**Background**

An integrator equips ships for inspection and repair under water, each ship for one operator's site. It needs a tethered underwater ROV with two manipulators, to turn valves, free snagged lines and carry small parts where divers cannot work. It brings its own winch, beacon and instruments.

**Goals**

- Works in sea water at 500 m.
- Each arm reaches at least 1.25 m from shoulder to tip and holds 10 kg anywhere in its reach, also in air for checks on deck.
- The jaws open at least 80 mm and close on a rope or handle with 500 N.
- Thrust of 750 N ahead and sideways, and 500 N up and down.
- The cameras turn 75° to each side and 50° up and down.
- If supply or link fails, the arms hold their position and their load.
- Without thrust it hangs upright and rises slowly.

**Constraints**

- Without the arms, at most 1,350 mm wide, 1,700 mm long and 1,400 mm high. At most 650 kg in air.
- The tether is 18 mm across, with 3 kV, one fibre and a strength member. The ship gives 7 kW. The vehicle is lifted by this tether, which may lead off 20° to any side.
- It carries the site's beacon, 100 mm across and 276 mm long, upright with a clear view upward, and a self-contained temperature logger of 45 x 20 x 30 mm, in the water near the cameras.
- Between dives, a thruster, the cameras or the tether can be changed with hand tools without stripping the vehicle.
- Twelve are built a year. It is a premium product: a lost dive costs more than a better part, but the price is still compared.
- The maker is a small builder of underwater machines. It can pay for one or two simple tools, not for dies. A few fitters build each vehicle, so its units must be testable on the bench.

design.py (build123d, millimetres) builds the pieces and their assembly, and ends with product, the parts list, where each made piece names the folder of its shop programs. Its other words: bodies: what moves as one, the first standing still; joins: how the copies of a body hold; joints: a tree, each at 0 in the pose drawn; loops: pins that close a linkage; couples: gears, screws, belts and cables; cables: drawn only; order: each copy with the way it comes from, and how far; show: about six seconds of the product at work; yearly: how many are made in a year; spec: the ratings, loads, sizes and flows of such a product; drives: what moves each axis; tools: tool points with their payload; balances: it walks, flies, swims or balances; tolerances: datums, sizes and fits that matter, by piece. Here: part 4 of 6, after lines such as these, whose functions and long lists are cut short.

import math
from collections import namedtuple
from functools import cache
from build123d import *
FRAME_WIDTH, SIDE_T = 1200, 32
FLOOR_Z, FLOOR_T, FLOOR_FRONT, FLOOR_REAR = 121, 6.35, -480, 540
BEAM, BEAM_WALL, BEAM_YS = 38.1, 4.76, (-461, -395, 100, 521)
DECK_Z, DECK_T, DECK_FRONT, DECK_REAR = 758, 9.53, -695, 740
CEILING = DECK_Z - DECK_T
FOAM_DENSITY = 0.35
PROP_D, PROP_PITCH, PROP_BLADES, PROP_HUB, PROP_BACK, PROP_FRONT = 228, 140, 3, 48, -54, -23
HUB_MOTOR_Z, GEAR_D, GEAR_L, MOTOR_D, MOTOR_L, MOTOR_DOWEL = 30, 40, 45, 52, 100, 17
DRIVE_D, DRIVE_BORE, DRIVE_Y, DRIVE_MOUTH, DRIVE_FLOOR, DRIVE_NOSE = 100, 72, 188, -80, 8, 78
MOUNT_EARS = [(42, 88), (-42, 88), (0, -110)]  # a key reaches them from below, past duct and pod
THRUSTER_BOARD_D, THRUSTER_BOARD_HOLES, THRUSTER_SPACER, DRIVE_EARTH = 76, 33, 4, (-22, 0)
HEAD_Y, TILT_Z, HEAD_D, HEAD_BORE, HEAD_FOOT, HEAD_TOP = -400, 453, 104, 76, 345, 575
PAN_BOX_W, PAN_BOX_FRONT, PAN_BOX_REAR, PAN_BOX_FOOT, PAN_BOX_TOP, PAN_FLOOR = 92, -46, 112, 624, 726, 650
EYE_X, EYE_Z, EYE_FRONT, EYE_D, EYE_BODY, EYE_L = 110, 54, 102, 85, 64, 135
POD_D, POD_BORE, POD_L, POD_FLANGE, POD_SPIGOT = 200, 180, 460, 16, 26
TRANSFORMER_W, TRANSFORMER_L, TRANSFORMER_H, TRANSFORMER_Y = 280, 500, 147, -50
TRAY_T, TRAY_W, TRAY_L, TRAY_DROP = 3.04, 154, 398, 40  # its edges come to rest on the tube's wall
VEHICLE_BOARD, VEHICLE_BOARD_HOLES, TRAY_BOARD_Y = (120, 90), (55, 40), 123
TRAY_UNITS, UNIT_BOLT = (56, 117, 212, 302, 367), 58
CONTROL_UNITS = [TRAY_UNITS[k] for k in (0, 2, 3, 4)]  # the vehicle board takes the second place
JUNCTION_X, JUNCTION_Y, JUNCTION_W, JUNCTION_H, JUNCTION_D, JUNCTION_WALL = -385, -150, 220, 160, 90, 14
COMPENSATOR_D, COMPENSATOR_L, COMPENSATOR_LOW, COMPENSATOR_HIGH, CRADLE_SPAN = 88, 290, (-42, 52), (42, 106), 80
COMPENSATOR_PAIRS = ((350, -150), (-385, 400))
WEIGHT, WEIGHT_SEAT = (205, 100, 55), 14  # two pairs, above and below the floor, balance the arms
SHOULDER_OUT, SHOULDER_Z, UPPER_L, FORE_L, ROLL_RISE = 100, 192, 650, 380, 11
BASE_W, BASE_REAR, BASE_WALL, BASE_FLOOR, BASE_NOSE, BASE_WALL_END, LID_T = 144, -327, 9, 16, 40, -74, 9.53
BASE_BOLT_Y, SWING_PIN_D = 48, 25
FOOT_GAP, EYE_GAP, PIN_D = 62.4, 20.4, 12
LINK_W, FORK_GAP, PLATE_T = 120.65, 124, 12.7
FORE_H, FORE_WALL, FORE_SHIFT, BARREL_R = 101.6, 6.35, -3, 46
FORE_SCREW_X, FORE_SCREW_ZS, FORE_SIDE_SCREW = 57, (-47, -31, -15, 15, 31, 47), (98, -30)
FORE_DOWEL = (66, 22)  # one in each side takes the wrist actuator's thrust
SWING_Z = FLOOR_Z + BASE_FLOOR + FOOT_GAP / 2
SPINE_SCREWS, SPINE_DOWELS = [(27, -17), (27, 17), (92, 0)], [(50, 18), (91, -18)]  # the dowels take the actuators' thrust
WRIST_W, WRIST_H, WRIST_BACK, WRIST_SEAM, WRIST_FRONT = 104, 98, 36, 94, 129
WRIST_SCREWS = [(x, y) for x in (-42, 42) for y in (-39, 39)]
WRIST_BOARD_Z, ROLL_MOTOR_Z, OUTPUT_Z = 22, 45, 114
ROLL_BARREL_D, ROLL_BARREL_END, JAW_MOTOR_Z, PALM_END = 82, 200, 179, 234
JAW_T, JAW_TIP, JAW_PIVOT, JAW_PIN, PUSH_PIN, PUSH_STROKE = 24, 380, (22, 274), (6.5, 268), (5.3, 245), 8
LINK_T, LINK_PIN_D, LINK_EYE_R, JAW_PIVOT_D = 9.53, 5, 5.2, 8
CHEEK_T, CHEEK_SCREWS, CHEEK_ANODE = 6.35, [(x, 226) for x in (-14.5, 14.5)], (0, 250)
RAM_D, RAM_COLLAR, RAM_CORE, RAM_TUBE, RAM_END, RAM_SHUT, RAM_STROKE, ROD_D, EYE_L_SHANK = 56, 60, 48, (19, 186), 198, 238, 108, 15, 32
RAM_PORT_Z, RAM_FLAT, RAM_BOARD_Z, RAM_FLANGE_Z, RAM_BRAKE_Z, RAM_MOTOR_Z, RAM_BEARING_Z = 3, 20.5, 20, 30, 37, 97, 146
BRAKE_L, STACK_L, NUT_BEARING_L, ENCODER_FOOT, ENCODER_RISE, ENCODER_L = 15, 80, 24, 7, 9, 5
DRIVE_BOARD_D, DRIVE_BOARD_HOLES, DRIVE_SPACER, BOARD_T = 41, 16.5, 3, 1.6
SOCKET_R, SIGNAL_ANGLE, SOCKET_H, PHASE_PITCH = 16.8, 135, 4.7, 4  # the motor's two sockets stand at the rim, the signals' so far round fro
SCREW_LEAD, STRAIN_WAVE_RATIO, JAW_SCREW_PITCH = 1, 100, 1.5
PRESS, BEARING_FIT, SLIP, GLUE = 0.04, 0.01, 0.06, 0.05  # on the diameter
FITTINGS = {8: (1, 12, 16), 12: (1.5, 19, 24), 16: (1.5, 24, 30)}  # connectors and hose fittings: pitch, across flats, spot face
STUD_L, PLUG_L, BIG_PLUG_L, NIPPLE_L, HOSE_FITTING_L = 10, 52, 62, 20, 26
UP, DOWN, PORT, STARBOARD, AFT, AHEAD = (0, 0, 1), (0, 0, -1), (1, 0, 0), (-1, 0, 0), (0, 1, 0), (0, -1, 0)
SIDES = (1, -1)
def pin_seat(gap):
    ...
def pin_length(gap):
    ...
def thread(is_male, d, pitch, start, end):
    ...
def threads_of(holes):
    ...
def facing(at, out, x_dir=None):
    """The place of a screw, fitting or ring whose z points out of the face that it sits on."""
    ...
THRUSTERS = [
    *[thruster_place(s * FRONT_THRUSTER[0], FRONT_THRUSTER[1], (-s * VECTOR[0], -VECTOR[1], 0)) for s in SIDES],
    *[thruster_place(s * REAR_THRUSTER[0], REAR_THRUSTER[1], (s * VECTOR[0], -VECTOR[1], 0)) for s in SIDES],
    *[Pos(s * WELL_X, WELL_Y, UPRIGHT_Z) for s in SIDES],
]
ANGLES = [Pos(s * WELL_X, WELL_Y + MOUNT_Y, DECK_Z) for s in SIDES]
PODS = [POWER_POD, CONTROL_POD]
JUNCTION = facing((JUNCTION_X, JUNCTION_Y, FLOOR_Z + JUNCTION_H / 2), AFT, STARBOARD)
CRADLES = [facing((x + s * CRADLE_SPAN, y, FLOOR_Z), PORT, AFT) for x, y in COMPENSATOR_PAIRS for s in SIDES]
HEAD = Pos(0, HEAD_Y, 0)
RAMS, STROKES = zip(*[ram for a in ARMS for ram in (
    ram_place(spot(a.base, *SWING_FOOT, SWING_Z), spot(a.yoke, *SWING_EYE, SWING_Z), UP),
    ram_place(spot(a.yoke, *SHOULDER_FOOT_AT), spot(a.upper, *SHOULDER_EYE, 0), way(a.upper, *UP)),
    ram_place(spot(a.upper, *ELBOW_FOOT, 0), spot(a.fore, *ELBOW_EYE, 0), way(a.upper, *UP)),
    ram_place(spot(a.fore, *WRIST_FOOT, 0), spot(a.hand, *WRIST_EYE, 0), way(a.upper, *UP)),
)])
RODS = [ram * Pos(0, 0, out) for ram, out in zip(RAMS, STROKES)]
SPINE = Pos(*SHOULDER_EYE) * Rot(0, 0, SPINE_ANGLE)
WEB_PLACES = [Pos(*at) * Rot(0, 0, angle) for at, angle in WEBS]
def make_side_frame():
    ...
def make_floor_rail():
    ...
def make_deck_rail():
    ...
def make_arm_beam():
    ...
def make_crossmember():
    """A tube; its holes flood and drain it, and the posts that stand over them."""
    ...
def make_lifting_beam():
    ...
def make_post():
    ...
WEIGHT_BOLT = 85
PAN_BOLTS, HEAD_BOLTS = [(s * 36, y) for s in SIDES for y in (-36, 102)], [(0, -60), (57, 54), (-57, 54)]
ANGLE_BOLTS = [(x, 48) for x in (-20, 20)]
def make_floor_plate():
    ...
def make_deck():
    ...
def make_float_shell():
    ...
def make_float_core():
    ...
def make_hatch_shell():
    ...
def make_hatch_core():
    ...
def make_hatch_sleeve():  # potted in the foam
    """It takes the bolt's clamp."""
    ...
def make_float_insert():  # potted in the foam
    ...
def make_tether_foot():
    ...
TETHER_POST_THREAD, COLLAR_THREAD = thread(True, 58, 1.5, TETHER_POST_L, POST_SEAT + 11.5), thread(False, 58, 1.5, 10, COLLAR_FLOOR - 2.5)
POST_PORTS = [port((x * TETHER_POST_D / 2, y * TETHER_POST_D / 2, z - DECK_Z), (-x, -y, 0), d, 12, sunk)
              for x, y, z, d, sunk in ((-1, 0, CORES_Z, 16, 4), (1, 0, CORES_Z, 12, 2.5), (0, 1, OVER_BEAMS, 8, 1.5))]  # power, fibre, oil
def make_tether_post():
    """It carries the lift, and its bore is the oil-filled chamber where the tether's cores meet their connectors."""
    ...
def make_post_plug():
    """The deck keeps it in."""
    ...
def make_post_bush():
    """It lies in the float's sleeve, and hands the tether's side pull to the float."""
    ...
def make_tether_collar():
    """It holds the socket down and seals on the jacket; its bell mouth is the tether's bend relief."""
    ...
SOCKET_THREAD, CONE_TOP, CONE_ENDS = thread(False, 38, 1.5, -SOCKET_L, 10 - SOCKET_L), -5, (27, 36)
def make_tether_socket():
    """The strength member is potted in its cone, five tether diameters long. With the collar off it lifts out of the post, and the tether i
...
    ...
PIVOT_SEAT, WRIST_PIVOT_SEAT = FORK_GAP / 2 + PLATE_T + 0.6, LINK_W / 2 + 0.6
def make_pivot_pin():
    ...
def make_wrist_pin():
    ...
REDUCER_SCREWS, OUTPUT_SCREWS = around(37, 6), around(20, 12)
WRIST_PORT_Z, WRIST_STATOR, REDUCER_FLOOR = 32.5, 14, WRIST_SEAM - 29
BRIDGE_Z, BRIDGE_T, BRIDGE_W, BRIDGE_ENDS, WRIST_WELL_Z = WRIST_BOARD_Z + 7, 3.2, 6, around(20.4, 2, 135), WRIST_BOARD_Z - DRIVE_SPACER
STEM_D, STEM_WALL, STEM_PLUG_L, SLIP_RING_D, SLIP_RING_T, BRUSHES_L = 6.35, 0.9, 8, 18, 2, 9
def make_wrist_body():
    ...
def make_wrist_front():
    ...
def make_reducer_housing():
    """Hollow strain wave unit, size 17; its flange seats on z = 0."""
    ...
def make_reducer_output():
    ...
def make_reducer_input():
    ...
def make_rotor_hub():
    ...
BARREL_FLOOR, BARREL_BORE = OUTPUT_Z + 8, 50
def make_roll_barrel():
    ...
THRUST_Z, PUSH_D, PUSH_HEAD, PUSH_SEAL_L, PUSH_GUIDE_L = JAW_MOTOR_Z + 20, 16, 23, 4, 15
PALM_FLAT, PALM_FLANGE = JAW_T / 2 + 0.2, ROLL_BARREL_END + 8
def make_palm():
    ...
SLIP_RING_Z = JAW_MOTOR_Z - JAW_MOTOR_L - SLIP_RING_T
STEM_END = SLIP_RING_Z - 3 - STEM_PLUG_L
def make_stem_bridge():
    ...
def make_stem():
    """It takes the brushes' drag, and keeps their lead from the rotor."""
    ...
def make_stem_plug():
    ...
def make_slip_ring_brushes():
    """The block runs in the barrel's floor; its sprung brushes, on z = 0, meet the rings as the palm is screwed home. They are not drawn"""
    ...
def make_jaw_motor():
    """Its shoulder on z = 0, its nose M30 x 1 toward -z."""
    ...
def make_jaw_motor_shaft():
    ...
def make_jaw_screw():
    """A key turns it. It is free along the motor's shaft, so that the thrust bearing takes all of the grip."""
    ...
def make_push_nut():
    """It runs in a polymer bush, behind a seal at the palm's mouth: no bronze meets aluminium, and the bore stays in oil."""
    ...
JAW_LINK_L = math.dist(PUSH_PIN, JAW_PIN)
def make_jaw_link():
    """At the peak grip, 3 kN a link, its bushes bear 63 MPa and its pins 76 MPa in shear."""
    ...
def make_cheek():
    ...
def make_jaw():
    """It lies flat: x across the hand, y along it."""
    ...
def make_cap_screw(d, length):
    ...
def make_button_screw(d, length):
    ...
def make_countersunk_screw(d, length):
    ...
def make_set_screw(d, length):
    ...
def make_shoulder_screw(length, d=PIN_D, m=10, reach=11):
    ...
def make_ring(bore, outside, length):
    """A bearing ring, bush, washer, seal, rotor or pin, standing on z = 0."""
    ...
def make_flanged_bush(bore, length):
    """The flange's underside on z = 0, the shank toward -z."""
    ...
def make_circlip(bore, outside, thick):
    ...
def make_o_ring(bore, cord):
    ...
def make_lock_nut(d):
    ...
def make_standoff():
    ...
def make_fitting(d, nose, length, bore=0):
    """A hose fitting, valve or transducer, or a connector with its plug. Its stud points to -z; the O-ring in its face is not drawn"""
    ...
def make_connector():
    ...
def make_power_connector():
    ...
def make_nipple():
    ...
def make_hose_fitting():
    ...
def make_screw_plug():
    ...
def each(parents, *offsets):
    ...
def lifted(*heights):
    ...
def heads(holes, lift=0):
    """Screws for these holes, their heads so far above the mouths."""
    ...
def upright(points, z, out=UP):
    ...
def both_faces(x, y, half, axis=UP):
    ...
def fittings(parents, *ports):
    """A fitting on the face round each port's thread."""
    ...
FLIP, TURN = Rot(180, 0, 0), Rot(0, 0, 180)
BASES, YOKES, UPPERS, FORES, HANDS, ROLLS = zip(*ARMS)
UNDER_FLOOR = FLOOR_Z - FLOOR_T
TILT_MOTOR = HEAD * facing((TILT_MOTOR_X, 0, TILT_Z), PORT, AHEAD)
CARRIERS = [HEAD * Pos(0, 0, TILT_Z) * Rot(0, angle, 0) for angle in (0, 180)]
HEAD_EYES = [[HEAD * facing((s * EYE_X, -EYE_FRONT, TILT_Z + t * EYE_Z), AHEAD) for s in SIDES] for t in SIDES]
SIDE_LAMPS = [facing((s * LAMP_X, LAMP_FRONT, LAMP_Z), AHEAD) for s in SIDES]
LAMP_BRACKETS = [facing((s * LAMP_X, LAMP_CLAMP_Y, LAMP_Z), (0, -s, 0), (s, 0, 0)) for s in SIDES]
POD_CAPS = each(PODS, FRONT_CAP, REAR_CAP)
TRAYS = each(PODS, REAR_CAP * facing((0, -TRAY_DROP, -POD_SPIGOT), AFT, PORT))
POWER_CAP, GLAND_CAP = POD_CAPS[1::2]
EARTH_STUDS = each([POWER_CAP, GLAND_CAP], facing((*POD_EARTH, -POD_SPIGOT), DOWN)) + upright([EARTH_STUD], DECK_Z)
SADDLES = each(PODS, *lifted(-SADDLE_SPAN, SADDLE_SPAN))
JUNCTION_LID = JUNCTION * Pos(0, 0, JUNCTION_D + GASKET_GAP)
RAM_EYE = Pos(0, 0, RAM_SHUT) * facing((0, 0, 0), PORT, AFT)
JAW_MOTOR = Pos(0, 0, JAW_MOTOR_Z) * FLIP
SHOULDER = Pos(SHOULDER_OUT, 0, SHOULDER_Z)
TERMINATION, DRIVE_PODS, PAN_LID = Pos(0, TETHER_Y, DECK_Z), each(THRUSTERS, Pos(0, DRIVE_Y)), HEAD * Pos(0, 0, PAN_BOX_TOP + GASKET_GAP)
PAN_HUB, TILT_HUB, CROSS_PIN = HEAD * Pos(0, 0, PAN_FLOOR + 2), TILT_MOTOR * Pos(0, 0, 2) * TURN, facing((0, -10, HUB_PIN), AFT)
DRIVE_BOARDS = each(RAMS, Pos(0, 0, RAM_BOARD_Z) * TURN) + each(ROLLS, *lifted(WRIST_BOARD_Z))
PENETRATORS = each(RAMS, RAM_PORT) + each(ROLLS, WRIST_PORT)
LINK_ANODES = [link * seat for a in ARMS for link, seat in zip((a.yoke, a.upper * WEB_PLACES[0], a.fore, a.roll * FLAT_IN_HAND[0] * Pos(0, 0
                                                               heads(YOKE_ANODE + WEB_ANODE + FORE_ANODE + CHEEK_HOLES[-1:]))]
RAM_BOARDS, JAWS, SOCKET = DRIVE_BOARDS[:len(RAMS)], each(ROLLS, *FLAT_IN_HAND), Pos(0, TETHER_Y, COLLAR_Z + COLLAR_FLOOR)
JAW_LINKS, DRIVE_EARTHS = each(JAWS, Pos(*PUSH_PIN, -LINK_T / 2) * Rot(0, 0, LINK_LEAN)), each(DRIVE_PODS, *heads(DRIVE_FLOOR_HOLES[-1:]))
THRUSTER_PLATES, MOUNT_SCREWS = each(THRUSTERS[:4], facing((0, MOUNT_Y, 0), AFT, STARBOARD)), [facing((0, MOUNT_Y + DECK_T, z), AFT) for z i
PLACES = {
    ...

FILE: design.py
    "Bearing spacer": each(THRUSTERS, *lifted(PROP_BEARING_Z + 8)),
    "Thruster motor": each(THRUSTERS, *lifted(HUB_MOTOR_Z)),
    "Thruster motor shaft": each(THRUSTERS, *lifted(HUB_MOTOR_Z)),
    "Motor dowel": each(THRUSTERS, *upright(MOTOR_DOWELS, HUB_MOTOR_Z - 6)),
    "Drive pin": each(THRUSTERS, facing((-12, 0, PROP_PIN_Z), PORT)),
    "Propeller": THRUSTERS,
    "Propeller screw": each(THRUSTERS, Pos(0, 0, PROP_BACK) * FLIP),
    "Drive pod": DRIVE_PODS,
    "Drive cap": DRIVE_PODS,
    "Drive cap O-ring": each(DRIVE_PODS, *lifted(DRIVE_MOUTH + 5)),
    "Drive cap screw": each(DRIVE_PODS, *heads(DRIVE_CAP_HOLES[4:])),
    "Thruster board": each(DRIVE_PODS, *lifted(THRUSTER_BOARD_Z)),
    "Thruster board spacer": each(DRIVE_PODS, *heads(DRIVE_CAP_TAPS)),
    "Thruster board screw": each(DRIVE_PODS, *heads(DRIVE_CAP_TAPS, THRUSTER_SPACER + BOARD_T)),
    "Thruster earth tag": DRIVE_EARTHS,
    "Thruster earth screw": each(DRIVE_EARTHS, *lifted(0.8)),
    "Thruster connector": fittings(DRIVE_PODS, DRIVE_POD_PORTS[0]),
    "Thruster nipple": fittings(DRIVE_PODS, DRIVE_POD_PORTS[1]),
    "Pod seat": DRIVE_PODS,
    "Thruster plate": THRUSTER_PLATES,
    "Thruster screw": each(THRUSTERS[:4], *MOUNT_SCREWS),
    "Thruster plate screw": each(THRUSTER_PLATES, *upright(MOUNT_EARS, 0, DOWN)),
    "Upright thruster screw": each(THRUSTERS[4:], *MOUNT_SCREWS),
    "Thruster angle": ANGLES,
    "Angle screw": each(ANGLES, *upright(ANGLE_BOLTS, DECK_T)),
    # head and lamps
    "Pan box": [HEAD],
    "Pan seal": [HEAD * Pos(0, 0, PAN_BOX_FOOT)],
    "Pan bush": [HEAD * Pos(0, 0, PAN_FLOOR - 15)],
    "Pan motor": [HEAD * Pos(0, 0, PAN_FLOOR)],
    "Pan motor hub": [PAN_HUB],
    "Pan motor screw": each([HEAD], *upright(WORM_BOLTS, PAN_FLOOR + WORM_T)),
    "Pan pin": [PAN_HUB * CROSS_PIN],
    "Pan gasket": [HEAD * Pos(0, 0, PAN_BOX_TOP)],
    "Pan lid": [PAN_LID],
    "Pan connector": fittings([PAN_LID], PAN_LID_PORTS[0]),
    "Pan nipple": fittings([PAN_LID], PAN_LID_PORTS[1]),
    "Pan box screw": each([HEAD], *upright(PAN_BOLTS, CEILING)),
    "Head screw": each([HEAD], *upright(HEAD_BOLTS, CEILING - PAN_EAR_T, DOWN)),
    "Pan cover": [HEAD * facing((PAN_BOX_W / 2, PAN_COVER_Y, PAN_COVER_Z), PORT, AFT)],
    "Pan cover screw": each([HEAD], *heads(PAN_COVER_TAPS, PAN_COVER_SEAT)),
    "Pan neck": [HEAD],
    "Neck O-ring": [HEAD * Pos(0, 0, NECK_SEAT - 5)],
    "Tilt housing": [HEAD],
    "Tilt connector": fittings([HEAD], TILT_PORTS[0]),
    "Tilt nipple": fittings([HEAD], TILT_PORTS[1]),
    "Tilt plug": fittings([HEAD], *TILT_FILL_PORTS),
    "Tilt bush": each([HEAD * Pos(0, 0, TILT_Z)], *both_faces(0, 0, TILT_SEAL_X - TILT_BUSH_L, PORT)),
    "Tilt seal": each([HEAD * Pos(0, 0, TILT_Z)], *both_faces(0, 0, TILT_SEAL_X, PORT)),
    "Tilt motor": [TILT_MOTOR],
    "Tilt motor hub": [TILT_HUB],
    "Tilt pin": [TILT_HUB * CROSS_PIN],
    "Tilt shaft": [HEAD * facing((0, 0, TILT_Z), PORT, DOWN)],
    "Carrier": CARRIERS,
    "Carrier screw": each(CARRIERS, facing((EYE_X + 28, 0, 0), PORT)),
    "Camera": HEAD_EYES[0],
    "Camera port": HEAD_EYES[0],
    "Head lamp": HEAD_EYES[1],
    "Head lamp lens": HEAD_EYES[1],
    "Side lamp": SIDE_LAMPS,
    "Side lamp lens": SIDE_LAMPS,
    "Lamp bracket": LAMP_BRACKETS,
    "Lamp screw": each(LAMP_BRACKETS, *heads(LAMP_BRACKET_HOLES[2:3])),
    "Bracket screw": each(LAMP_BRACKETS, *heads(LAMP_BRACKET_HOLES[:2], SIDE_T)),
    # pods and boxes
    "Transformer": [Pos(0, TRANSFORMER_Y, FLOOR_Z)],
    "Transformer bolt": each([Pos(0, TRANSFORMER_Y, FLOOR_Z)], *heads(TRANSFORMER_HOLES[:4], FLOOR_T)),
    "Pod tube": PODS,
    "Pod saddle": SADDLES,
    "Saddle clamp screw": each(SADDLES, *heads(SADDLE_HOLES[2:3])),
    "Saddle screw": each(SADDLES, *heads(SADDLE_HOLES[:2])),
    "Blank cap": POD_CAPS[::2],
    "Power cap": [POWER_CAP],
    "Gland cap": [GLAND_CAP],
    "Pod O-ring": each(POD_CAPS, *lifted(-18, -8)),
    "Pod screw": each(POD_CAPS, *heads(POD_CAP_HOLES)),
    "Relief valve": fittings(POD_CAPS[::2], BLANK_CAP_PORTS),
    "Power connector": each([POWER_CAP], *upright(POWER_SOCKETS.values(), POD_FLANGE)) + each([GLAND_CAP], *upright(SUPPLY_SOCKETS.values(), POD_FLANGE)),
    "Pod connector": each([GLAND_CAP], *upright(POD_SOCKETS.values(), POD_FLANGE)),
    "Pod fibre connector": each([GLAND_CAP], *upright([FIBRE_SOCKET], POD_FLANGE)),
    "Depth transducer": each([GLAND_CAP], *upright([DEPTH_PORT], POD_FLANGE)),
    "Tray": TRAYS,
    "Tray screw": each(TRAYS, *[facing(hole.at + hole.along * TRAY_T, hole.along) for hole in TRAY_FLANGE_HOLES]),
    **{name: [TRAYS[0] * Pos(0, y)] for name, y in zip(("Insulation monitor", "Contactor", "Arm converter", "Service converter", "Shunt regulator"), TRAY_UNITS)},
    **{name: [TRAYS[1] * Pos(0, y)] for name, y in zip(("Thruster fuse block", "Multiplexer", "Navigation sensor", "Brake chopper"), CONTROL_UNITS)},
    "Earth tag": EARTH_STUDS,
    "Earth screw": each(EARTH_STUDS, *lifted(0.8)),
    "Unit screw": [tray * Pos(s * UNIT_BOLT, y, 3) for tray, ys in zip(TRAYS, (TRAY_UNITS, CONTROL_UNITS)) for y in ys for s in SIDES],
    "Standoff": each([TRAYS[1] * Pos(0, TRAY_BOARD_Y)], *upright(BOARD_POSTS, 0)),
    "Vehicle board": [TRAYS[1] * Pos(0, TRAY_BOARD_Y, 8)],
    "Vehicle board screw": each([TRAYS[1] * Pos(0, TRAY_BOARD_Y)], *upright(BOARD_POSTS, 8 + BOARD_T)),
    "Junction box": [JUNCTION],
    "Fuse block": [JUNCTION * Pos(0, 0, JUNCTION_WALL)],
    "Fuse block screw": each([JUNCTION], *upright(TERMINAL_SCREWS, JUNCTION_WALL + 3)),
    "Junction gasket": [JUNCTION * Pos(0, 0, JUNCTION_D)],
    "Junction lid": [JUNCTION_LID],
    "Junction screw": each([JUNCTION_LID], *upright(JUNCTION_SCREWS, LID_T)),
    "Hose fitting": fittings([JUNCTION_LID], *JUNCTION_PORTS[::3]),
    "Junction connector": fittings([JUNCTION_LID], JUNCTION_PORTS[1]),
    "Junction nipple": fittings([JUNCTION_LID], JUNCTION_PORTS[2]),
    "Junction bolt": each([JUNCTION], *heads(JUNCTION_HOLES[-2:], FLOOR_T)),
    "Cradle": CRADLES,
    "Cradle screw": each(CRADLES, *heads(CRADLE_HOLES[2:3])),
    "Cradle bolt": each(CRADLES, *heads(CRADLE_HOLES[:2], FLOOR_T)),
    "Compensator": [facing((x, y + along, FLOOR_Z + up), out) for (x, y), outs in zip(COMPENSATOR_PAIRS, ((PORT, PORT), (PORT, STARBOARD)))
                    for (along, up), out in zip((COMPENSATOR_LOW, COMPENSATOR_HIGH), outs)],
    # actuators
    "Actuator tube": RAMS,
    "Actuator stator": each(RAMS, *lifted(RAM_MOTOR_Z)),
    "Actuator rotor": each(RAMS, *lifted(RAM_MOTOR_Z - STACK_L / 2)),
    "Roller nut": RAMS,
    "Rollers": RODS,
    "Nut bearing inner": each(RAMS, *lifted(RAM_BEARING_Z)),
    "Nut bearing outer": each(RAMS, *lifted(RAM_BEARING_Z)),
    "Bearing nut": each(RAMS, *lifted(RAM_BEARING_Z - LOCK_NUT_L)),
    "Brake coil": each(RAMS, *lifted(RAM_BRAKE_Z)),
    "Brake disc": each(RAMS, *lifted(RAM_BRAKE_Z)),
    "Plug carrier": RAM_BOARDS,
    "Phase plug": each(RAM_BOARDS, Pos(0, 0, BOARD_T + SOCKET_H) * PHASE_PLUG),
    "Signal plug": each(RAM_BOARDS, Pos(0, 0, BOARD_T + SOCKET_H) * SIGNAL_PLUG),
    "Cap dowel": each(RAMS, Pos(CAP_DOWEL_R, 0, RAM_BRAKE_Z - CAP_DOWEL_SEAT)),
    "Actuator cap": RAMS,
    "Actuator cap O-ring": each(RAMS, *lifted(RAM_RING_Z)),
    "Ring nut": RAMS,
    "Foot bush": each(RAMS, facing((0, 0, 0), PORT)),
    "Drive board": DRIVE_BOARDS,
    "Drive board spacer": each(DRIVE_BOARDS, *upright([(s * DRIVE_BOARD_HOLES, 0) for s in SIDES], -DRIVE_SPACER)),
    "Encoder head": each(DRIVE_BOARDS, *lifted(BOARD_T)),
    "Encoder ring": each(DRIVE_BOARDS, *lifted(ENCODER_Z)),
    "Drive board screw": each(DRIVE_BOARDS, *upright([(s * DRIVE_BOARD_HOLES, 0) for s in SIDES], BOARD_T + ENCODER_FOOT)),
    "Penetrator": PENETRATORS,
    "Penetrator socket": each(PENETRATORS, *lifted(-DRIVE_SOCKET_SEAT)),
    "Penetrator O-ring": each(PENETRATORS, *lifted(PENETRATOR_GROOVE / 2)),
    "Penetrator screw": each(PENETRATORS, *upright(PENETRATOR_SCREWS, PENETRATOR_FOOT)),
    "Actuator gland": RAMS,
    "Actuator gland O-ring": each(RAMS, *lifted(GLAND_RING_Z)),
    "Rod guide": each(RAMS, *lifted(GLAND_Z + 5)),
    "Rod seal": each(RAMS, *lifted(RAM_END - 6)),
    "Actuator rod": RODS,
    "Rod eye": each(RODS, RAM_EYE),
    "Eye bush": each(RODS, RAM_EYE),
    "Foot pin": [ram * facing((s * pin_seat(FOOT_GAP), 0, 0), (s, 0, 0)) for ram, s in zip(RAMS, (1, -1, -1, -1) * 2)],
    "Eye pin": [rod * facing((s * pin_seat(EYE_GAP), 0, RAM_SHUT), (s, 0, 0)) for rod, s in zip(RODS, (1, -1, -1, -1) * 2)],
    # arms
    "Arm base": BASES,
    "Base lid": each(BASES, *lifted(BASE_TOP)),
    "Lid screw": each(BASES, *upright(LID_SCREWS, BASE_TOP + LID_T)),
    "Lid dowel": each(BASES, *upright(LID_DOWELS, BASE_TOP - LID_DOWEL_SEAT)),
    "Base bolt": each(BASES, *upright(BASE_BOLTS, UNDER_FLOOR - BEAM, DOWN)),
    "Swing pin": each(BASES, *lifted(BASE_TOP + LID_T)),
    "Swing circlip": each(BASES, *lifted(FLOOR_Z - 1.2)),
    "Yoke": YOKES,
    "Swing bush": each(each(YOKES, *lifted(SWING_Z)), *both_faces(0, 0, TONGUE_T / 2)),
    "Shoulder pin": each(each(YOKES, SHOULDER), *both_faces(0, 0, PIVOT_SEAT, AFT)),
    "Shoulder pin screw": each(each(YOKES, SHOULDER), *both_faces(0, 0, PIVOT_SEAT - 4, AFT)),
    "Starboard plate": each(UPPERS, *lifted(FORK_GAP / 2)),
    "Port plate": each(UPPERS, *lifted(-FORK_GAP / 2)),
    "Starboard bush": each(UPPERS, *upright([(0, 0), (UPPER_L, 0)], FORK_GAP / 2, DOWN)),
    "Port bush": each(UPPERS, *upright([(0, 0), (UPPER_L, 0)], -FORK_GAP / 2)),
    "Spine": each(UPPERS, SPINE),
    "Spine dowel": each(each(UPPERS, SPINE), *[dowel for p in SPINE_DOWELS for dowel in both_faces(*p, FORK_GAP / 2 - 12)]),
    "Web": each(UPPERS, *WEB_PLACES),
    "Starboard plate screw": each(UPPERS, *upright(UPPER_SCREWS, FORK_GAP / 2 + PLATE_T - 6.2)),
    "Port plate screw": each(UPPERS, *upright(UPPER_SCREWS, 6.2 - FORK_GAP / 2 - PLATE_T, DOWN)),
    "Elbow knuckle": FORES,
    "Elbow pin": each(FORES, *both_faces(0, 0, PIVOT_SEAT)),
    "Elbow pin screw": each(FORES, *both_faces(0, 0, PIVOT_SEAT - 4)),
    "Forearm": FORES,
    "Forearm screw": each(FORES, *[facing((FORE_SCREW_X, FORE_FRONT, z), AFT) for z in FORE_SCREW_ZS], *both_faces(*FORE_SIDE_SCREW, LINK_W / 2)),
    "Forearm dowel": each(FORES, *both_faces(*FORE_DOWEL, LINK_W / 2 - 20)),
    "Link anode": LINK_ANODES,
    "Link anode screw": each(LINK_ANODES, *lifted(LINK_ANODE_T)),
    "Wrist bush": each(FORES, *both_faces(FORE_L, 0, FORE_WALL - LINK_W / 2)),
    "Wrist pin": each(HANDS, *both_faces(0, 0, WRIST_PIVOT_SEAT)),
    "Wrist pin screw": each(HANDS, *both_faces(0, 0, WRIST_PIVOT_SEAT - 4)),
    # wrists and grippers
    "Wrist body": ROLLS,
    "Roll stator": each(ROLLS, *lifted(ROLL_MOTOR_Z)),
    "Roll rotor": each(ROLLS, *lifted(ROLL_MOTOR_Z - WRIST_STATOR / 2)),
    "Rotor hub": ROLLS,
    "Reducer housing": each(ROLLS, *lifted(WRIST_SEAM)),
    "Reducer input": each(ROLLS, *lifted(WRIST_SEAM)),
    "Reducer output": each(ROLLS, *lifted(WRIST_SEAM)),
    "Reducer screw": each(ROLLS, *upright(REDUCER_SCREWS, WRIST_SEAM + 7)),
    "Wrist O-ring": each(ROLLS, *lifted(WRIST_SEAM + 0.8)),
    "Wrist front": ROLLS,
    "Wrist screw": each(ROLLS, *upright(WRIST_SCREWS, WRIST_FRONT - 6)),
    "Roll seal": each(ROLLS, *lifted(WRIST_FRONT - 10)),
    "Roll barrel": ROLLS,
    "Stem bridge": each(ROLLS, *lifted(BRIDGE_Z)),
    "Stem": each(ROLLS, *lifted(BRIDGE_Z)),
    "Stem plug": each(ROLLS, *lifted(STEM_END)),
    "Slip ring brushes": each(ROLLS, *lifted(SLIP_RING_Z)),
    "Slip ring": each(ROLLS, *lifted(SLIP_RING_Z)),
    "Barrel screw": each(ROLLS, *upright(OUTPUT_SCREWS, BARREL_FLOOR)),
    "Palm": ROLLS,
    "Palm O-ring": each(ROLLS, *lifted(JAW_MOTOR_Z + 5)),
    "Jaw motor": each(ROLLS, JAW_MOTOR),
    "Jaw motor shaft": each(ROLLS, JAW_MOTOR),
    "Jaw screw": ROLLS,
    "Thrust bearing shaft washer": each(ROLLS, *lifted(THRUST_Z)),
    "Thrust bearing housing washer": each(ROLLS, *lifted(THRUST_Z + 6.5)),
    "Push nut": ROLLS,
    "Push guide": each(ROLLS, *lifted(PALM_END - PUSH_SEAL_L - PUSH_GUIDE_L)),
    "Push seal": each(ROLLS, *lifted(PALM_END - PUSH_SEAL_L)),
    "Jaw link": JAW_LINKS,
    "Link bush": each(JAW_LINKS, *upright([(0, 0), (0, JAW_LINK_L)], 0)),
    "Push pin": each(JAWS, Pos(*PUSH_PIN, -10)),
    "Jaw": JAWS,
    "Jaw bush": each(JAWS, Pos(*JAW_PIVOT, -JAW_T / 2)),
    "Link pin": each(JAWS, Pos(*JAW_PIN, -JAW_T / 2)),
    "Cheek": each(JAWS, *lifted(PALM_FLAT)),
    "Cheek screw": each(JAWS, *upright(CHEEK_SCREWS, PALM_FLAT + CHEEK_T)),
    "Jaw pivot": each(JAWS, Pos(*JAW_PIVOT, -18)),
}
WASHERS = {5: (5.3, 10, 1), 6: (6.4, 12, 1.6), 8: (8.4, 16, 1.6), 10: (10.5, 20, 2)}  # ISO 7089
ON_PLASTIC = {"Frame bolt": 10, "Hatch bolt": 10, "Beacon bolt": 10, "Beacon screw": 6, "Propeller screw": 5, "Pan cover screw": 5, "Carrier screw": 6, "Lamp screw": 6, "Bracket screw": 6,
              "Saddle clamp screw": 8, "Saddle screw": 8, "Cradle screw": 6}
for screw_name, size in ON_PLASTIC.items():
    PLACES[f"{screw_name} washer"], PLACES[screw_name] = PLACES[screw_name], each(PLACES[screw_name], *lifted(WASHERS[size][2]))


def placed(shape, name):
    return [place * shape for place in PLACES[name]]


if __name__ == "__main__":
    assembly = Compound(children=[
        *placed(make_floor_plate(), "Floor plate"),  # Floor plate
        *placed(make_arm_beam(), "Arm beam"),  # Arm beam
        *placed(make_crossmember(), "Crossmember"),  # Crossmember
        *placed(make_floor_rail(), "Floor rail"),  # Floor rail
        *placed(make_post(), "Post"),  # Post
        *placed(make_deck(), "Deck"),  # Deck
        *placed(make_deck_rail(), "Deck rail"),  # Deck rail
        *placed(make_lifting_beam(), "Lifting beam"),  # Lifting beam
        *placed(make_side_frame(), "Side frame"),  # Side frame
        *placed(make_button_screw(10, 50), "Frame bolt"),  # Frame bolt
        *placed(make_ring(*WASHERS[10]), "Frame bolt washer"),  # Frame bolt washer
        *placed(make_float_shell(), "Float shell"),  # Float shell
        *placed(make_float_core(), "Float core"),  # Float core
        *placed(make_float_insert(), "Float insert"),  # Float insert
        *placed(make_hatch_shell(), "Hatch shell"),  # Hatch shell
        *placed(make_hatch_core(), "Hatch core"),  # Hatch core
        *placed(make_hatch_sleeve(), "Hatch sleeve"),  # Hatch sleeve
        *placed(make_cap_screw(10, 150), "Hatch bolt"),  # Hatch bolt
        *placed(make_ring(*WASHERS[10]), "Hatch bolt washer"),  # Hatch bolt washer
        *placed(make_tether_foot(), "Tether foot"),  # Tether foot
        *placed(make_tether_post(), "Tether post"),  # Tether post
        *placed(make_post_plug(), "Post plug"),  # Post plug
        *placed(make_o_ring(42, 2), "Post plug O-ring"),  # Post plug O-ring
        *placed(make_power_connector(), "Post connector"),  # Post connector
        *placed(make_connector(), "Post fibre connector"),  # Post fibre connector
        *placed(make_nipple(), "Post nipple"),  # Post nipple
        *placed(make_post_bush(), "Post bush"),  # Post bush
        *placed(make_o_ring(56, 2), "Post O-ring"),  # Post O-ring
        *placed(make_tether_collar(), "Tether collar"),  # Tether collar
        *placed(make_o_ring(18, 3), "Tether O-ring"),  # Tether O-ring
        *placed(make_tether_socket(), "Tether socket"),  # Tether socket
        *placed(make_tether_potting(), "Tether potting"),  # Tether potting
        *placed(make_tether_plug(), "Tether plug"),  # Tether plug
        *placed(make_button_screw(10, 40), "Foot bolt"),  # Foot bolt
        *placed(make_lock_nut(10), "Foot nut"),  # Foot nut
        *placed(make_beacon_clamp(), "Beacon clamp"),  # Beacon clamp
        *placed(make_button_screw(10, 25), "Beacon bolt"),  # Beacon bolt
        *placed(make_ring(*WASHERS[10]), "Beacon bolt washer"),  # Beacon bolt washer
        *placed(make_cap_screw(6, 35), "Beacon screw"),  # Beacon screw
        *placed(make_ring(*WASHERS[6]), "Beacon screw washer"),  # Beacon screw washer
        *placed(make_lock_nut(6), "Beacon nut"),  # Beacon nut
        *placed(make_beacon(), "Beacon"),  # Beacon
        *placed(make_bolted_block(*WEIGHT, (-WEIGHT_BOLT, WEIGHT_BOLT)), "Trim weight"),  # Trim weight
        *placed(make_bolted_block(100, 50, 25, (0,)), "Anode"),  # Anode
        *placed(make_cap_screw(8, 45), "Weight screw"),  # Weight screw
        *placed(make_lock_nut(8), "Weight nut"),  # Weight nut
        *placed(make_cap_screw(8, 30), "Anode screw"),  # Anode screw
        *placed(make_lock_nut(8), "Anode nut"),  # Anode nut
        *placed(make_duct(), "Duct"),  # Duct
        *placed(make_motor_can(), "Motor can"),  # Motor can
        *placed(make_o_ring(51, 2), "Can O-ring"),  # Can O-ring
        *placed(make_thruster_leg(), "Thruster leg"),  # Thruster leg
        *placed(make_o_ring(24, 2), "Leg O-ring"),  # Leg O-ring
        *placed(make_set_screw(8, 16), "Leg screw"),  # Leg screw
        *placed(make_leg_fairing(), "Leg fairing"),  # Leg fairing
        *placed(make_stay(), "Stay"),  # Stay
        *placed(make_stay_bush(), "Stay bush"),  # Stay bush
        *placed(make_countersunk_screw(4, 12), "Stay screw"),  # Stay screw
        *placed(make_seal_cap(), "Seal cap"),  # Seal cap

        *placed(make_ring(SEAL_TRACK_D, PROP_SEAL_D, PROP_SEALS_L / 2), "Propeller seal"),  # Propeller seal
        *placed(make_propeller_shaft(), "Propeller shaft"),  # Propeller shaft
        *placed(make_ring(12, 17.1, 8), "Shaft bearing inner"),  # Shaft bearing inner
        *placed(make_ring(17.2, 28, 8), "Shaft bearing outer"),  # Shaft bearing outer
        *placed(make_circlip(11.5, 15, 1), "Shaft circlip"),  # Shaft circlip
        *placed(make_bearing_spacer(), "Bearing spacer"),  # Bearing spacer
        *placed(make_thruster_motor(), "Thruster motor"),  # Thruster motor
        *placed(make_thruster_motor_shaft(), "Thruster motor shaft"),  # Thruster motor shaft
        *placed(make_ring(0, 3, 10), "Motor dowel"),  # Motor dowel
        *placed(make_ring(0, 4, 24), "Drive pin"),  # Drive pin
        *placed(make_propeller(), "Propeller"),  # Propeller
        *placed(make_cap_screw(5, 12), "Propeller screw"),  # Propeller screw
        *placed(make_ring(*WASHERS[5]), "Propeller screw washer"),  # Propeller screw washer
        *placed(make_drive_pod(), "Drive pod"),  # Drive pod
        *placed(make_drive_cap(), "Drive cap"),  # Drive cap
        *placed(make_o_ring(76, 2), "Drive cap O-ring"),  # Drive cap O-ring
        *placed(make_cap_screw(4, 20), "Drive cap screw"),  # Drive cap screw
        *placed(make_thruster_board(), "Thruster board"),  # Thruster board
        *placed(make_ring(3.2, 7, THRUSTER_SPACER), "Thruster board spacer"),  # Thruster board spacer
        *placed(make_cap_screw(3, 10), "Thruster board screw"),  # Thruster board screw
        *placed(make_ring(5.3, 10, 0.8), "Thruster earth tag"),  # Thruster earth tag
        *placed(make_cap_screw(5, 8), "Thruster earth screw"),  # Thruster earth screw
        *placed(make_connector(), "Thruster connector"),  # Thruster connector
        *placed(make_nipple(), "Thruster nipple"),  # Thruster nipple
        *placed(make_pod_seat(), "Pod seat"),  # Pod seat
        *placed(make_thruster_plate(), "Thruster plate"),  # Thruster plate
        *placed(make_cap_screw(6, 20), "Thruster screw"),  # Thruster screw
        *placed(make_cap_screw(8, 18), "Thruster plate screw"),  # Thruster plate screw
        *placed(make_cap_screw(6, 20), "Upright thruster screw"),  # Upright thruster screw
        *placed(make_thruster_angle(), "Thruster angle"),  # Thruster angle
        *placed(make_cap_screw(8, 18), "Angle screw"),  # Angle screw
        *placed(make_pan_box(), "Pan box"),  # Pan box
        *placed(make_ring(20, 35, 7), "Pan seal"),  # Pan seal
        *placed(make_ring(20.04, 23, 15), "Pan bush"),  # Pan bush
        *placed(make_worm_gear_motor(), "Pan motor"),  # Pan motor
        *placed(make_worm_gear_hub(), "Pan motor hub"),  # Pan motor hub
        *placed(make_ring(0, 4, 20), "Pan pin"),  # Pan pin
        *placed(make_worm_gear_motor(), "Tilt motor"),  # Tilt motor
        *placed(make_worm_gear_hub(), "Tilt motor hub"),  # Tilt motor hub
        *placed(make_ring(0, 4, 20), "Tilt pin"),  # Tilt pin
        *placed(make_cap_screw(4, 45), "Pan motor screw"),  # Pan motor screw
        *placed(make_pan_gasket(), "Pan gasket"),  # Pan gasket
        *placed(make_pan_lid(), "Pan lid"),  # Pan lid
        *placed(make_connector(), "Pan connector"),  # Pan connector
        *placed(make_nipple(), "Pan nipple"),  # Pan nipple
        *placed(make_cap_screw(6, 35), "Pan box screw"),  # Pan box screw
        *placed(make_cap_screw(8, 16), "Head screw"),  # Head screw
        *placed(make_pan_cover(), "Pan cover"),  # Pan cover
        *placed(make_cap_screw(5, 16), "Pan cover screw"),  # Pan cover screw
        *placed(make_ring(*WASHERS[5]), "Pan cover screw washer"),  # Pan cover screw washer
        *placed(make_pan_neck(), "Pan neck"),  # Pan neck
        *placed(make_o_ring(78, 2), "Neck O-ring"),  # Neck O-ring
        *placed(make_tilt_housing(), "Tilt housing"),  # Tilt housing
        *placed(make_connector(), "Tilt connector"),  # Tilt connector
        *placed(make_nipple(), "Tilt nipple"),  # Tilt nipple
        *placed(make_screw_plug(), "Tilt plug"),  # Tilt plug
        *placed(make_ring(12.02, 14, TILT_BUSH_L), "Tilt bush"),  # Tilt bush
        *placed(make_ring(12, 22, 7), "Tilt seal"),  # Tilt seal
        *placed(make_tilt_shaft(), "Tilt shaft"),  # Tilt shaft
        *placed(make_carrier(), "Carrier"),  # Carrier
        *placed(make_cap_screw(6, 55), "Carrier screw"),  # Carrier screw
        *placed(make_ring(*WASHERS[6]), "Carrier screw washer"),  # Carrier screw washer
        *placed(make_eye_body(12), "Camera"),  # Camera
        *placed(make_eye_glass(12, 6), "Camera port"),  # Camera port
        *placed(make_eye_body(3), "Head lamp"),  # Head lamp
        *placed(make_eye_glass(3, 3), "Head lamp lens"),  # Head lamp lens
        *placed(make_eye_body(3), "Side lamp"),  # Side lamp
        *placed(make_eye_glass(3, 3), "Side lamp lens"),  # Side lamp lens
        *placed(make_lamp_bracket(), "Lamp bracket"),  # Lamp bracket
        *placed(make_cap_screw(6, 30), "Lamp screw"),  # Lamp screw
        *placed(make_ring(*WASHERS[6]), "Lamp screw washer"),  # Lamp screw washer
        *placed(make_button_screw(6, 50), "Bracket screw"),  # Bracket screw
        *placed(make_ring(*WASHERS[6]), "Bracket screw washer"),  # Bracket screw washer
        *placed(make_transformer(), "Transformer"),  # Transformer
        *placed(make_cap_screw(10, 20), "Transformer bolt"),  # Transformer bolt
        *placed(make_pod_tube(), "Pod tube"),  # Pod tube
        *placed(make_pod_saddle(), "Pod saddle"),  # Pod saddle
        *placed(make_cap_screw(8, 40), "Saddle clamp screw"),  # Saddle clamp screw
        *placed(make_ring(*WASHERS[8]), "Saddle clamp screw washer"),  # Saddle clamp screw washer
        *placed(make_cap_screw(8, 35), "Saddle screw"),  # Saddle screw
        *placed(make_ring(*WASHERS[8]), "Saddle screw washer"),  # Saddle screw washer
        *placed(make_blank_cap(), "Blank cap"),  # Blank cap
        *placed(make_power_cap(), "Power cap"),  # Power cap
        *placed(make_gland_cap(), "Gland cap"),  # Gland cap
        *placed(make_o_ring(175, 3), "Pod O-ring"),  # Pod O-ring
        *placed(make_cap_screw(5, 25), "Pod screw"),  # Pod screw
        *placed(make_fitting(12, 17, 16), "Relief valve"),  # Relief valve
        *placed(make_power_connector(), "Power connector"),  # Power connector
        *placed(make_connector(), "Pod connector"),  # Pod connector
        *placed(make_connector(), "Pod fibre connector"),  # Pod fibre connector
        *placed(make_fitting(12, 19, 24), "Depth transducer"),  # Depth transducer
        *placed(make_tray(), "Tray"),  # Tray
        *placed(make_cap_screw(5, 10), "Tray screw"),  # Tray screw
        *placed(make_flanged_unit(30, 35), "Insulation monitor"),  # Insulation monitor
        *placed(make_flanged_unit(80, 60), "Contactor"),  # Contactor
        *placed(make_flanged_unit(100, 45), "Arm converter"),  # Arm converter
        *placed(make_flanged_unit(70, 45), "Service converter"),  # Service converter
        *placed(make_flanged_unit(50, 35), "Shunt regulator"),  # Shunt regulator
        *placed(make_flanged_unit(80, 35), "Multiplexer"),  # Multiplexer
        *placed(make_flanged_unit(70, 35), "Navigation sensor"),  # Navigation sensor
        *placed(make_flanged_unit(50, 35), "Brake chopper"),  # Brake chopper
        *placed(make_flanged_unit(30, 25), "Thruster fuse block"),  # Thruster fuse block
        *placed(make_ring(5.3, 10, 0.8), "Earth tag"),  # Earth tag
        *placed(make_cap_screw(5, 8), "Earth screw"),  # Earth screw
        *placed(make_cap_screw(3, 6), "Unit screw"),  # Unit screw
        *placed(make_standoff(), "Standoff"),  # Standoff
        *placed(make_vehicle_board(), "Vehicle board"),  # Vehicle board
        *placed(make_cap_screw(3, 6), "Vehicle board screw"),  # Vehicle board screw
        *placed(make_junction_box(), "Junction box"),  # Junction box
        *placed(make_flanged_unit(60, 30), "Fuse block"),  # Fuse block
        *placed(make_cap_screw(3, 8), "Fuse block screw"),  # Fuse block screw
        *placed(make_junction_gasket(), "Junction gasket"),  # Junction gasket
        *placed(make_junction_lid(), "Junction lid"),  # Junction lid
        *placed(make_cap_screw(5, 20), "Junction screw"),  # Junction screw
        *placed(make_hose_fitting(), "Hose fitting"),  # Hose fitting
        *placed(make_power_connector(), "Junction connector"),  # Junction connector
        *placed(make_hose_fitting(), "Junction nipple"),  # Junction nipple
        *placed(make_cap_screw(6, 14), "Junction bolt"),  # Junction bolt
        *placed(make_cradle(), "Cradle"),  # Cradle
        *placed(make_cap_screw(6, 70), "Cradle screw"),  # Cradle screw
        *placed(make_ring(*WASHERS[6]), "Cradle screw washer"),  # Cradle screw washer
        *placed(make_cap_screw(6, 20), "Cradle bolt"),  # Cradle bolt
        *placed(make_compensator(), "Compensator"),  # Compensator
        *placed(make_actuator_tube(), "Actuator tube"),  # Actuator tube
        *placed(make_stator(STACK_L), "Actuator stator"),  # Actuator stator
        *placed(make_ring(24 + GLUE, 34.2, STACK_L), "Actuator rotor"),  # Actuator rotor
        *placed(make_roller_nut(), "Roller nut"),  # Roller nut
        *placed(make_rollers(), "Rollers"),  # Rollers
        *placed(make_ring(25, 33, NUT_BEARING_L), "Nut bearing inner"),  # Nut bearing inner
        *placed(make_ring(33.1, 47, NUT_BEARING_L), "Nut bearing outer"),  # Nut bearing outer
        *placed(make_bearing_nut(), "Bearing nut"),  # Bearing nut
        *placed(make_brake_coil(), "Brake coil"),  # Brake coil
        *placed(make_ring(23 + GLUE, 32, BRAKE_L), "Brake disc"),  # Brake disc
        *placed(make_plug_carrier(), "Plug carrier"),  # Plug carrier
        *placed(make_board_plug(PLUG_WAYS[0]), "Phase plug"),  # Phase plug
        *placed(make_board_plug(PLUG_WAYS[1]), "Signal plug"),  # Signal plug
        *placed(make_ring(0, CAP_DOWEL_D, 10), "Cap dowel"),  # Cap dowel
        *placed(make_actuator_cap(), "Actuator cap"),  # Actuator cap
        *placed(make_o_ring(50, 2), "Actuator cap O-ring"),  # Actuator cap O-ring
        *placed(make_ring_nut(), "Ring nut"),  # Ring nut
        *placed(make_foot_bush(), "Foot bush"),  # Foot bush
        *placed(make_drive_board(), "Drive board"),  # Drive board
        *placed(make_ring(2.7, 5, DRIVE_SPACER), "Drive board spacer"),  # Drive board spacer
        *placed(make_encoder_head(), "Encoder head"),  # Encoder head
        *placed(make_ring(ENCODER_BORE, 16, ENCODER_L), "Encoder ring"),  # Encoder ring
        *placed(make_cap_screw(2.5, 16), "Drive board screw"),  # Drive board screw
        *placed(make_penetrator(), "Penetrator"),  # Penetrator
        *placed(make_ring(7, DRIVE_SOCKET_D - 0.1, DRIVE_SOCKET_L), "Penetrator socket"),  # Penetrator socket
        *placed(make_o_ring(14, 1.5), "Penetrator O-ring"),  # Penetrator O-ring
        *placed(make_cap_screw(3, 25), "Penetrator screw"),  # Penetrator screw
        *placed(make_actuator_gland(), "Actuator gland"),  # Actuator gland
        *placed(make_o_ring(43, 2), "Actuator gland O-ring"),  # Actuator gland O-ring
        *placed(make_ring(ROD_D, ROD_D + 2, 15), "Rod guide"),  # Rod guide
        *placed(make_ring(ROD_D - SLIP, ROD_D + 8, 6), "Rod seal"),  # Rod seal
        *placed(make_actuator_rod(), "Actuator rod"),  # Actuator rod
        *placed(make_rod_eye(), "Rod eye"),  # Rod eye
        *placed(make_eye_bush(), "Eye bush"),  # Eye bush
        *placed(make_shoulder_screw(pin_length(FOOT_GAP)), "Foot pin"),  # Foot pin
        *placed(make_shoulder_screw(pin_length(EYE_GAP)), "Eye pin"),  # Eye pin
        *placed(make_arm_base(), "Arm base"),  # Arm base
        *placed(make_base_lid(), "Base lid"),  # Base lid
        *placed(make_button_screw(5, 20), "Lid screw"),  # Lid screw
        *placed(make_ring(0, 5, 20), "Lid dowel"),  # Lid dowel
        *placed(make_cap_screw(10, 60), "Base bolt"),  # Base bolt
        *placed(make_swing_pin(), "Swing pin"),  # Swing pin
        *placed(make_circlip(23.9, 29.5, 1.2), "Swing circlip"),  # Swing circlip
        *placed(make_yoke(), "Yoke"),  # Yoke
        *placed(make_flanged_bush(SWING_PIN_D, 21.5), "Swing bush"),  # Swing bush
        *placed(make_pivot_pin(), "Shoulder pin"),  # Shoulder pin
        *placed(make_cap_screw(8, 30), "Shoulder pin screw"),  # Shoulder pin screw
        *placed(make_starboard_plate(), "Starboard plate"),  # Starboard plate
        *placed(make_port_plate(), "Port plate"),  # Port plate
        *placed(make_flanged_bush(25, 11.5), "Starboard bush"),  # Starboard bush
        *placed(make_flanged_bush(25, 11.5), "Port bush"),  # Port bush
        *placed(make_spine(), "Spine"),  # Spine
        *placed(make_ring(0, 8, 24), "Spine dowel"),  # Spine dowel
        *placed(make_web(), "Web"),  # Web
        *placed(make_cap_screw(6, 20), "Starboard plate screw"),  # Starboard plate screw
        *placed(make_cap_screw(6, 20), "Port plate screw"),  # Port plate screw
        *placed(make_elbow_knuckle(), "Elbow knuckle"),  # Elbow knuckle
        *placed(make_pivot_pin(), "Elbow pin"),  # Elbow pin
        *placed(make_cap_screw(8, 30), "Elbow pin screw"),  # Elbow pin screw
        *placed(make_forearm(), "Forearm"),  # Forearm
        *placed(make_button_screw(5, 16), "Forearm screw"),  # Forearm screw
        *placed(make_ring(0, 8, 20), "Forearm dowel"),  # Forearm dowel
        *placed(make_ring(6.6, LINK_ANODE_D, LINK_ANODE_T), "Link anode"),  # Link anode
        *placed(make_button_screw(6, 16), "Link anode screw"),  # Link anode screw
        *placed(make_flanged_bush(20, 7.5), "Wrist bush"),  # Wrist bush
        *placed(make_wrist_pin(), "Wrist pin"),  # Wrist pin
        *placed(make_cap_screw(8, 25), "Wrist pin screw"),  # Wrist pin screw
        *placed(make_wrist_body(), "Wrist body"),  # Wrist body
        *placed(make_stator(WRIST_STATOR), "Roll stator"),  # Roll stator
        *placed(make_ring(26, 34.2, WRIST_STATOR), "Roll rotor"),  # Roll rotor
        *placed(make_rotor_hub(), "Rotor hub"),  # Rotor hub
        *placed(make_reducer_housing(), "Reducer housing"),  # Reducer housing
        *placed(make_reducer_input(), "Reducer input"),  # Reducer input
        *placed(make_reducer_output(), "Reducer output"),  # Reducer output
        *placed(make_cap_screw(3, 12), "Reducer screw"),  # Reducer screw
        *placed(make_o_ring(85, 2), "Wrist O-ring"),  # Wrist O-ring
        *placed(make_wrist_front(), "Wrist front"),  # Wrist front
        *placed(make_cap_screw(5, 40), "Wrist screw"),  # Wrist screw
        *placed(make_ring(60, 80, 8), "Roll seal"),  # Roll seal
        *placed(make_roll_barrel(), "Roll barrel"),  # Roll barrel
        *placed(make_stem_bridge(), "Stem bridge"),  # Stem bridge
        *placed(make_stem(), "Stem"),  # Stem
        *placed(make_stem_plug(), "Stem plug"),  # Stem plug
        *placed(make_slip_ring_brushes(), "Slip ring brushes"),  # Slip ring brushes
        *placed(make_ring(0, SLIP_RING_D, SLIP_RING_T), "Slip ring"),  # Slip ring
        *placed(make_cap_screw(3, 12), "Barrel screw"),  # Barrel screw
        *placed(make_palm(), "Palm"),  # Palm
        *placed(make_o_ring(46, 2), "Palm O-ring"),  # Palm O-ring
        *placed(make_jaw_motor(), "Jaw motor"),  # Jaw motor
        *placed(make_jaw_motor_shaft(), "Jaw motor shaft"),  # Jaw motor shaft
        *placed(make_jaw_screw(), "Jaw screw"),  # Jaw screw
        *placed(make_ring(10, 23.6, 6.5), "Thrust bearing shaft washer"),  # Thrust bearing shaft washer
        *placed(make_ring(11, 24, 2.5), "Thrust bearing housing washer"),  # Thrust bearing housing washer
        *placed(make_push_nut(), "Push nut"),  # Push nut
        *placed(make_ring(PUSH_D, PUSH_D + 2, PUSH_GUIDE_L), "Push guide"),  # Push guide
        *placed(make_ring(PUSH_D - SLIP, PUSH_D + 4, PUSH_SEAL_L), "Push seal"),  # Push seal
        *placed(make_jaw_link(), "Jaw link"),  # Jaw link
        *placed(make_ring(LINK_PIN_D + 0.05, LINK_PIN_D + 2, LINK_T), "Link bush"),  # Link bush
        *placed(make_ring(0, LINK_PIN_D, 20), "Push pin"),  # Push pin
        *placed(make_jaw(), "Jaw"),  # Jaw
        *placed(make_ring(JAW_PIVOT_D + 0.05, JAW_PIVOT_D + 2, JAW_T), "Jaw bush"),  # Jaw bush
        *placed(make_ring(0, LINK_PIN_D, JAW_T), "Link pin"),  # Link pin
        *placed(make_cheek(), "Cheek"),  # Cheek
        *placed(make_button_screw(5, 16), "Cheek screw"),  # Cheek screw
        *placed(make_ring(0, JAW_PIVOT_D, 36), "Jaw pivot"),  # Jaw pivot
    ])


# ================================================================ pieces
ALUMINIUM, STAINLESS, HARD_STEEL = "aluminium 6061-T6", "stainless steel 316", "bearing steel 100Cr6"
DARK, GREY, SILVER, STEEL = "#23272f paint", "#59626e paint", "aluminium", "stainless steel"
BLACK, YELLOW, WHITE, BLUE, GREEN, RUBBER = "#16181d plastic", "#e8d416 plastic", "white plastic", "#3d5f86 plastic", "green plastic", "black rubber"
THRUSTER_MOTOR = "brushless motor 52 x 100, 300 V, 1.1 N m at 6000 rpm in oil, Hall sensors, with planetary gear 40, 5 to 1, keyed shaft 10"
JAW_GEAR_MOTOR = "flat brushless motor 48 with drive and strain wave gear 50 to 1, 48 V, 4 N m at 110 rpm, keyed shaft 10"
HEAD_MOTOR = "worm gear motor with drive and encoder, hollow shaft 12, 24 V, 10 N m"
ROLLER_SCREW = f"inverted planetary roller screw 18 x {SCREW_LEAD}, stroke {RAM_STROKE}"
NUT_BEARING = "angular contact ball bearing pair 7005 B, 40 degrees, back to back, 25 x 47 x 24, C 14 kN a row"
THRUST_BEARING = "axial ball bearing 10 x 24 x 9 with cage, 10 kN"
ACTUATOR_MOTOR = "frameless servo motor 50 x 80, bore 24, 48 V, 2.4 N m at 1300 rpm in oil, Hall sensors"
ROLL_MOTOR = "frameless servo motor 50 x 14, bore 26, 48 V, 0.42 N m, Hall sensors"
# The screw gives back 28%: the brake holds 7 kN with 0.31 N m, stops a running nut, and slips at 13.5 kN, before the rod's ends yield at 19.7 kN
BRAKE = "spring-applied multi-disc friction brake for running in oil, 51 x 15, bore 23, 48 V 5 W, 0.6 N m"
ENCODER = "magnetic multiturn absolute kit encoder 26, hollow shaft 10, batteryless, SSI, 3.3 V"
REDUCER = "strain wave reducer, hollow unit 17, 100 to 1, 24 N m, bore 19"
PIVOT_BUSH = "flanged fibre-composite bush for sea water, 120 MPa,"
JAW_BUSH, JAW_DOWEL = "fibre-composite bush for sea water, 120 MPa,", "parallel pin ISO 2338, duplex stainless 1.4462,"
SLIP_RING = "pancake slip ring 18 for running in oil, 4 ways, 60 V 5 A, ring disc and plug-on brush block"
FOAM = "syntactic casting resin: low-exotherm epoxy with microspheres, poured between hollow spheres 10, 350 kg/m3, 600 m"
CAMERA, LAMP = "subsea HD zoom camera 85, Ethernet, 24 V 6 W", "subsea LED lamp 85, 24 V 60 W"
MOTOR_NOSE = thread(True, 30, 1, 0, -7)
TRANSFORMER_THREADS = threads_of([hole._replace(kind="tap") for hole in TRANSFORMER_HOLES])


def made(material, finish, *threads):
    return {"material": material, "finish": finish} | ({"threads": list(threads)} if threads else {})


def bought(name, material, finish, grams, *threads):
    return {"bought": name, "grams": grams} | made(material, finish, *threads)


def standard(name):
    return {"bought": name, "material": STAINLESS, "finish": STEEL}


def fitting(name, d, grams, finish=STEEL):
    return bought(f"{name}, M{d} x {FITTINGS[d][0]} with face O-ring", STAINLESS, finish, grams, thread(True, d, FITTINGS[d][0], 0, -STUD_L))


# A connector's contacts are moulded in, so that it passes neither water nor oil, plugged or open
CONNECTOR = fitting("subsea bulkhead connector and moulded plug, up to 12 contacts, 600 V 5 A, 300 bar open face", 12, 75, RUBBER)
POWER_CONNECTOR = fitting("subsea power bulkhead connector and moulded plug, 3 contacts of 50 A and 4 of 5 A, 600 V, 300 bar open face", 16, 160, RUBBER)
FIBRE_CONNECTOR = fitting("subsea bulkhead connector and plug for one fibre, 300 bar open face", 12, 80, RUBBER)
NIPPLE = fitting("self-sealing oil coupling for tube 4", 8, 14)
HOSE_FITTING = fitting(f"fitting for oil-filled hose {HOSE_D} x {HOSE_BORE}", 16, 50)
EARTH_TAG = bought("ring terminal M5, tinned copper", "copper", "nickel", 0.4)  # without its crimp barrel

PIECES = {
    # frame and float
    "Floor plate": made(ALUMINIUM, DARK),
    "Arm beam": made(ALUMINIUM, DARK),
    "Crossmember": made(ALUMINIUM, DARK),
    "Floor rail": made(ALUMINIUM, DARK),
    "Post": made(ALUMINIUM, DARK),
    "Deck": made(ALUMINIUM, GREY),
    "Deck rail": made(ALUMINIUM, DARK),
    "Lifting beam": made(ALUMINIUM, DARK),
    "Side frame": made("HDPE", BLACK),
    "Frame bolt": standard("ISO7380 M10x50"),
    "Frame bolt washer": standard("ISO7089 M10"),
    "Float shell": made("HDPE", YELLOW),
    "Float core": bought(FOAM, "epoxy resin", WHITE, round(make_float_core().volume * FOAM_DENSITY / 1000, -2)),  # made in the shell by the maker
    "Float insert": made(STAINLESS, STEEL),
    "Hatch shell": made("HDPE", YELLOW),
    "Hatch core": bought(FOAM, "epoxy resin", WHITE, round(make_hatch_core().volume * FOAM_DENSITY / 1000, -2)),
    "Hatch sleeve": made(STAINLESS, STEEL),
    "Hatch bolt": standard("ISO4762 M10x150"),
    "Hatch bolt washer": standard("ISO7089 M10"),
    "Tether foot": made(STAINLESS, STEEL),
    "Tether post": made(STAINLESS, STEEL, TETHER_POST_THREAD, *threads_of(sum(POST_PORTS, []))),
    "Post plug": made("acetal (POM)", BLACK),
    "Post plug O-ring": {"bought": "ORING 42x2"},
    "Post connector": fitting("subsea high-voltage bulkhead connector and moulded plug, 3 contacts and earth, 3.3 kV 5 A", 16, 170, RUBBER),
    "Post fibre connector": FIBRE_CONNECTOR,
    "Post nipple": NIPPLE,
    "Post bush": made("acetal (POM)", BLACK),
    "Post O-ring": {"bought": "ORING 56x2"},
    "Tether collar": made(STAINLESS, STEEL, COLLAR_THREAD),
    "Tether O-ring": {"bought": "ORING 18x3"},
    "Tether socket": made(STAINLESS, STEEL, SOCKET_THREAD),
    "Tether potting": bought("socketing resin for aramid strength members", "epoxy resin", WHITE, 60),
    "Tether plug": bought("hybrid connector for oil, plug and socket with coiled tails, 3 contacts and earth, 3.3 kV 5 A, one fibre, M38 x 1.5", "PA6", BLACK, 110, thread(True, 38, 1.5, 0, -9)),
    "Foot bolt": standard("ISO7380 M10x40"),
    "Foot nut": standard("ISO7040 M10"),
    "Beacon clamp": made("PA12", BLACK),
    "Beacon bolt": standard("ISO7380 M10x25"),
    "Beacon bolt washer": standard("ISO7089 M10"),
    "Beacon screw": standard("ISO4762 M6x35"),
    "Beacon screw washer": standard("ISO7089 M6"),
    "Beacon nut": standard("ISO7040 M6"),
    "Beacon": bought("acoustic transponder and flasher, 100 x 276, with its own battery", "acetal (POM)", WHITE, 2900),
    "Trim weight": bought("lead trim weight 12.5 kg, coated", "lead", DARK, 12500),
    "Anode": bought("zinc hull anode 0.8 kg", "zinc", "zinc", 800),
    "Weight screw": standard("ISO4762 M8x45"),
    "Weight nut": standard("ISO7040 M8"),
    "Anode screw": standard("ISO4762 M8x30"),
    "Anode nut": standard("ISO7040 M8"),
    # thrusters
    "Duct": made("acetal (POM)", YELLOW, *threads_of(STAY_TAPS)),
    "Motor can": made(ALUMINIUM, DARK, CAN_THREAD),
    "Can O-ring": {"bought": "ORING 51x2"},
    "Thruster leg": made(ALUMINIUM, DARK),
    "Leg O-ring": {"bought": "ORING 24x2"},
    "Leg screw": standard("ISO4026 M8x16"),
    "Leg fairing": made("PA12", BLACK),
    "Stay": made(STAINLESS, STEEL, STAY_THREAD),
    "Stay bush": made(STAINLESS, STEEL, STAY_BUSH_THREAD),
    "Stay screw": standard("ISO10642 M4x12"),
    "Seal cap": made(ALUMINIUM, DARK, SEAL_CAP_THREAD),
    "Propeller seal": bought("rotary shaft seal 11 x 22 x 7, NBR, stainless spring", "rubber", RUBBER, 4),
    "Propeller shaft": made(STAINLESS, STEEL),
    "Shaft bearing inner": {"bought": "BEARING 6001"},
    "Shaft bearing outer": {"bought": "BEARING 6001"},
    "Shaft circlip": bought("shaft circlip DIN 471 12 x 1, stainless", "stainless spring steel 301", STEEL, 0.5) | {"flexible": True},  # the circlips are drawn without their lugs
    "Bearing spacer": made(ALUMINIUM, "aluminium"),
    "Thruster motor": bought(THRUSTER_MOTOR, "steel", STEEL, 1450),
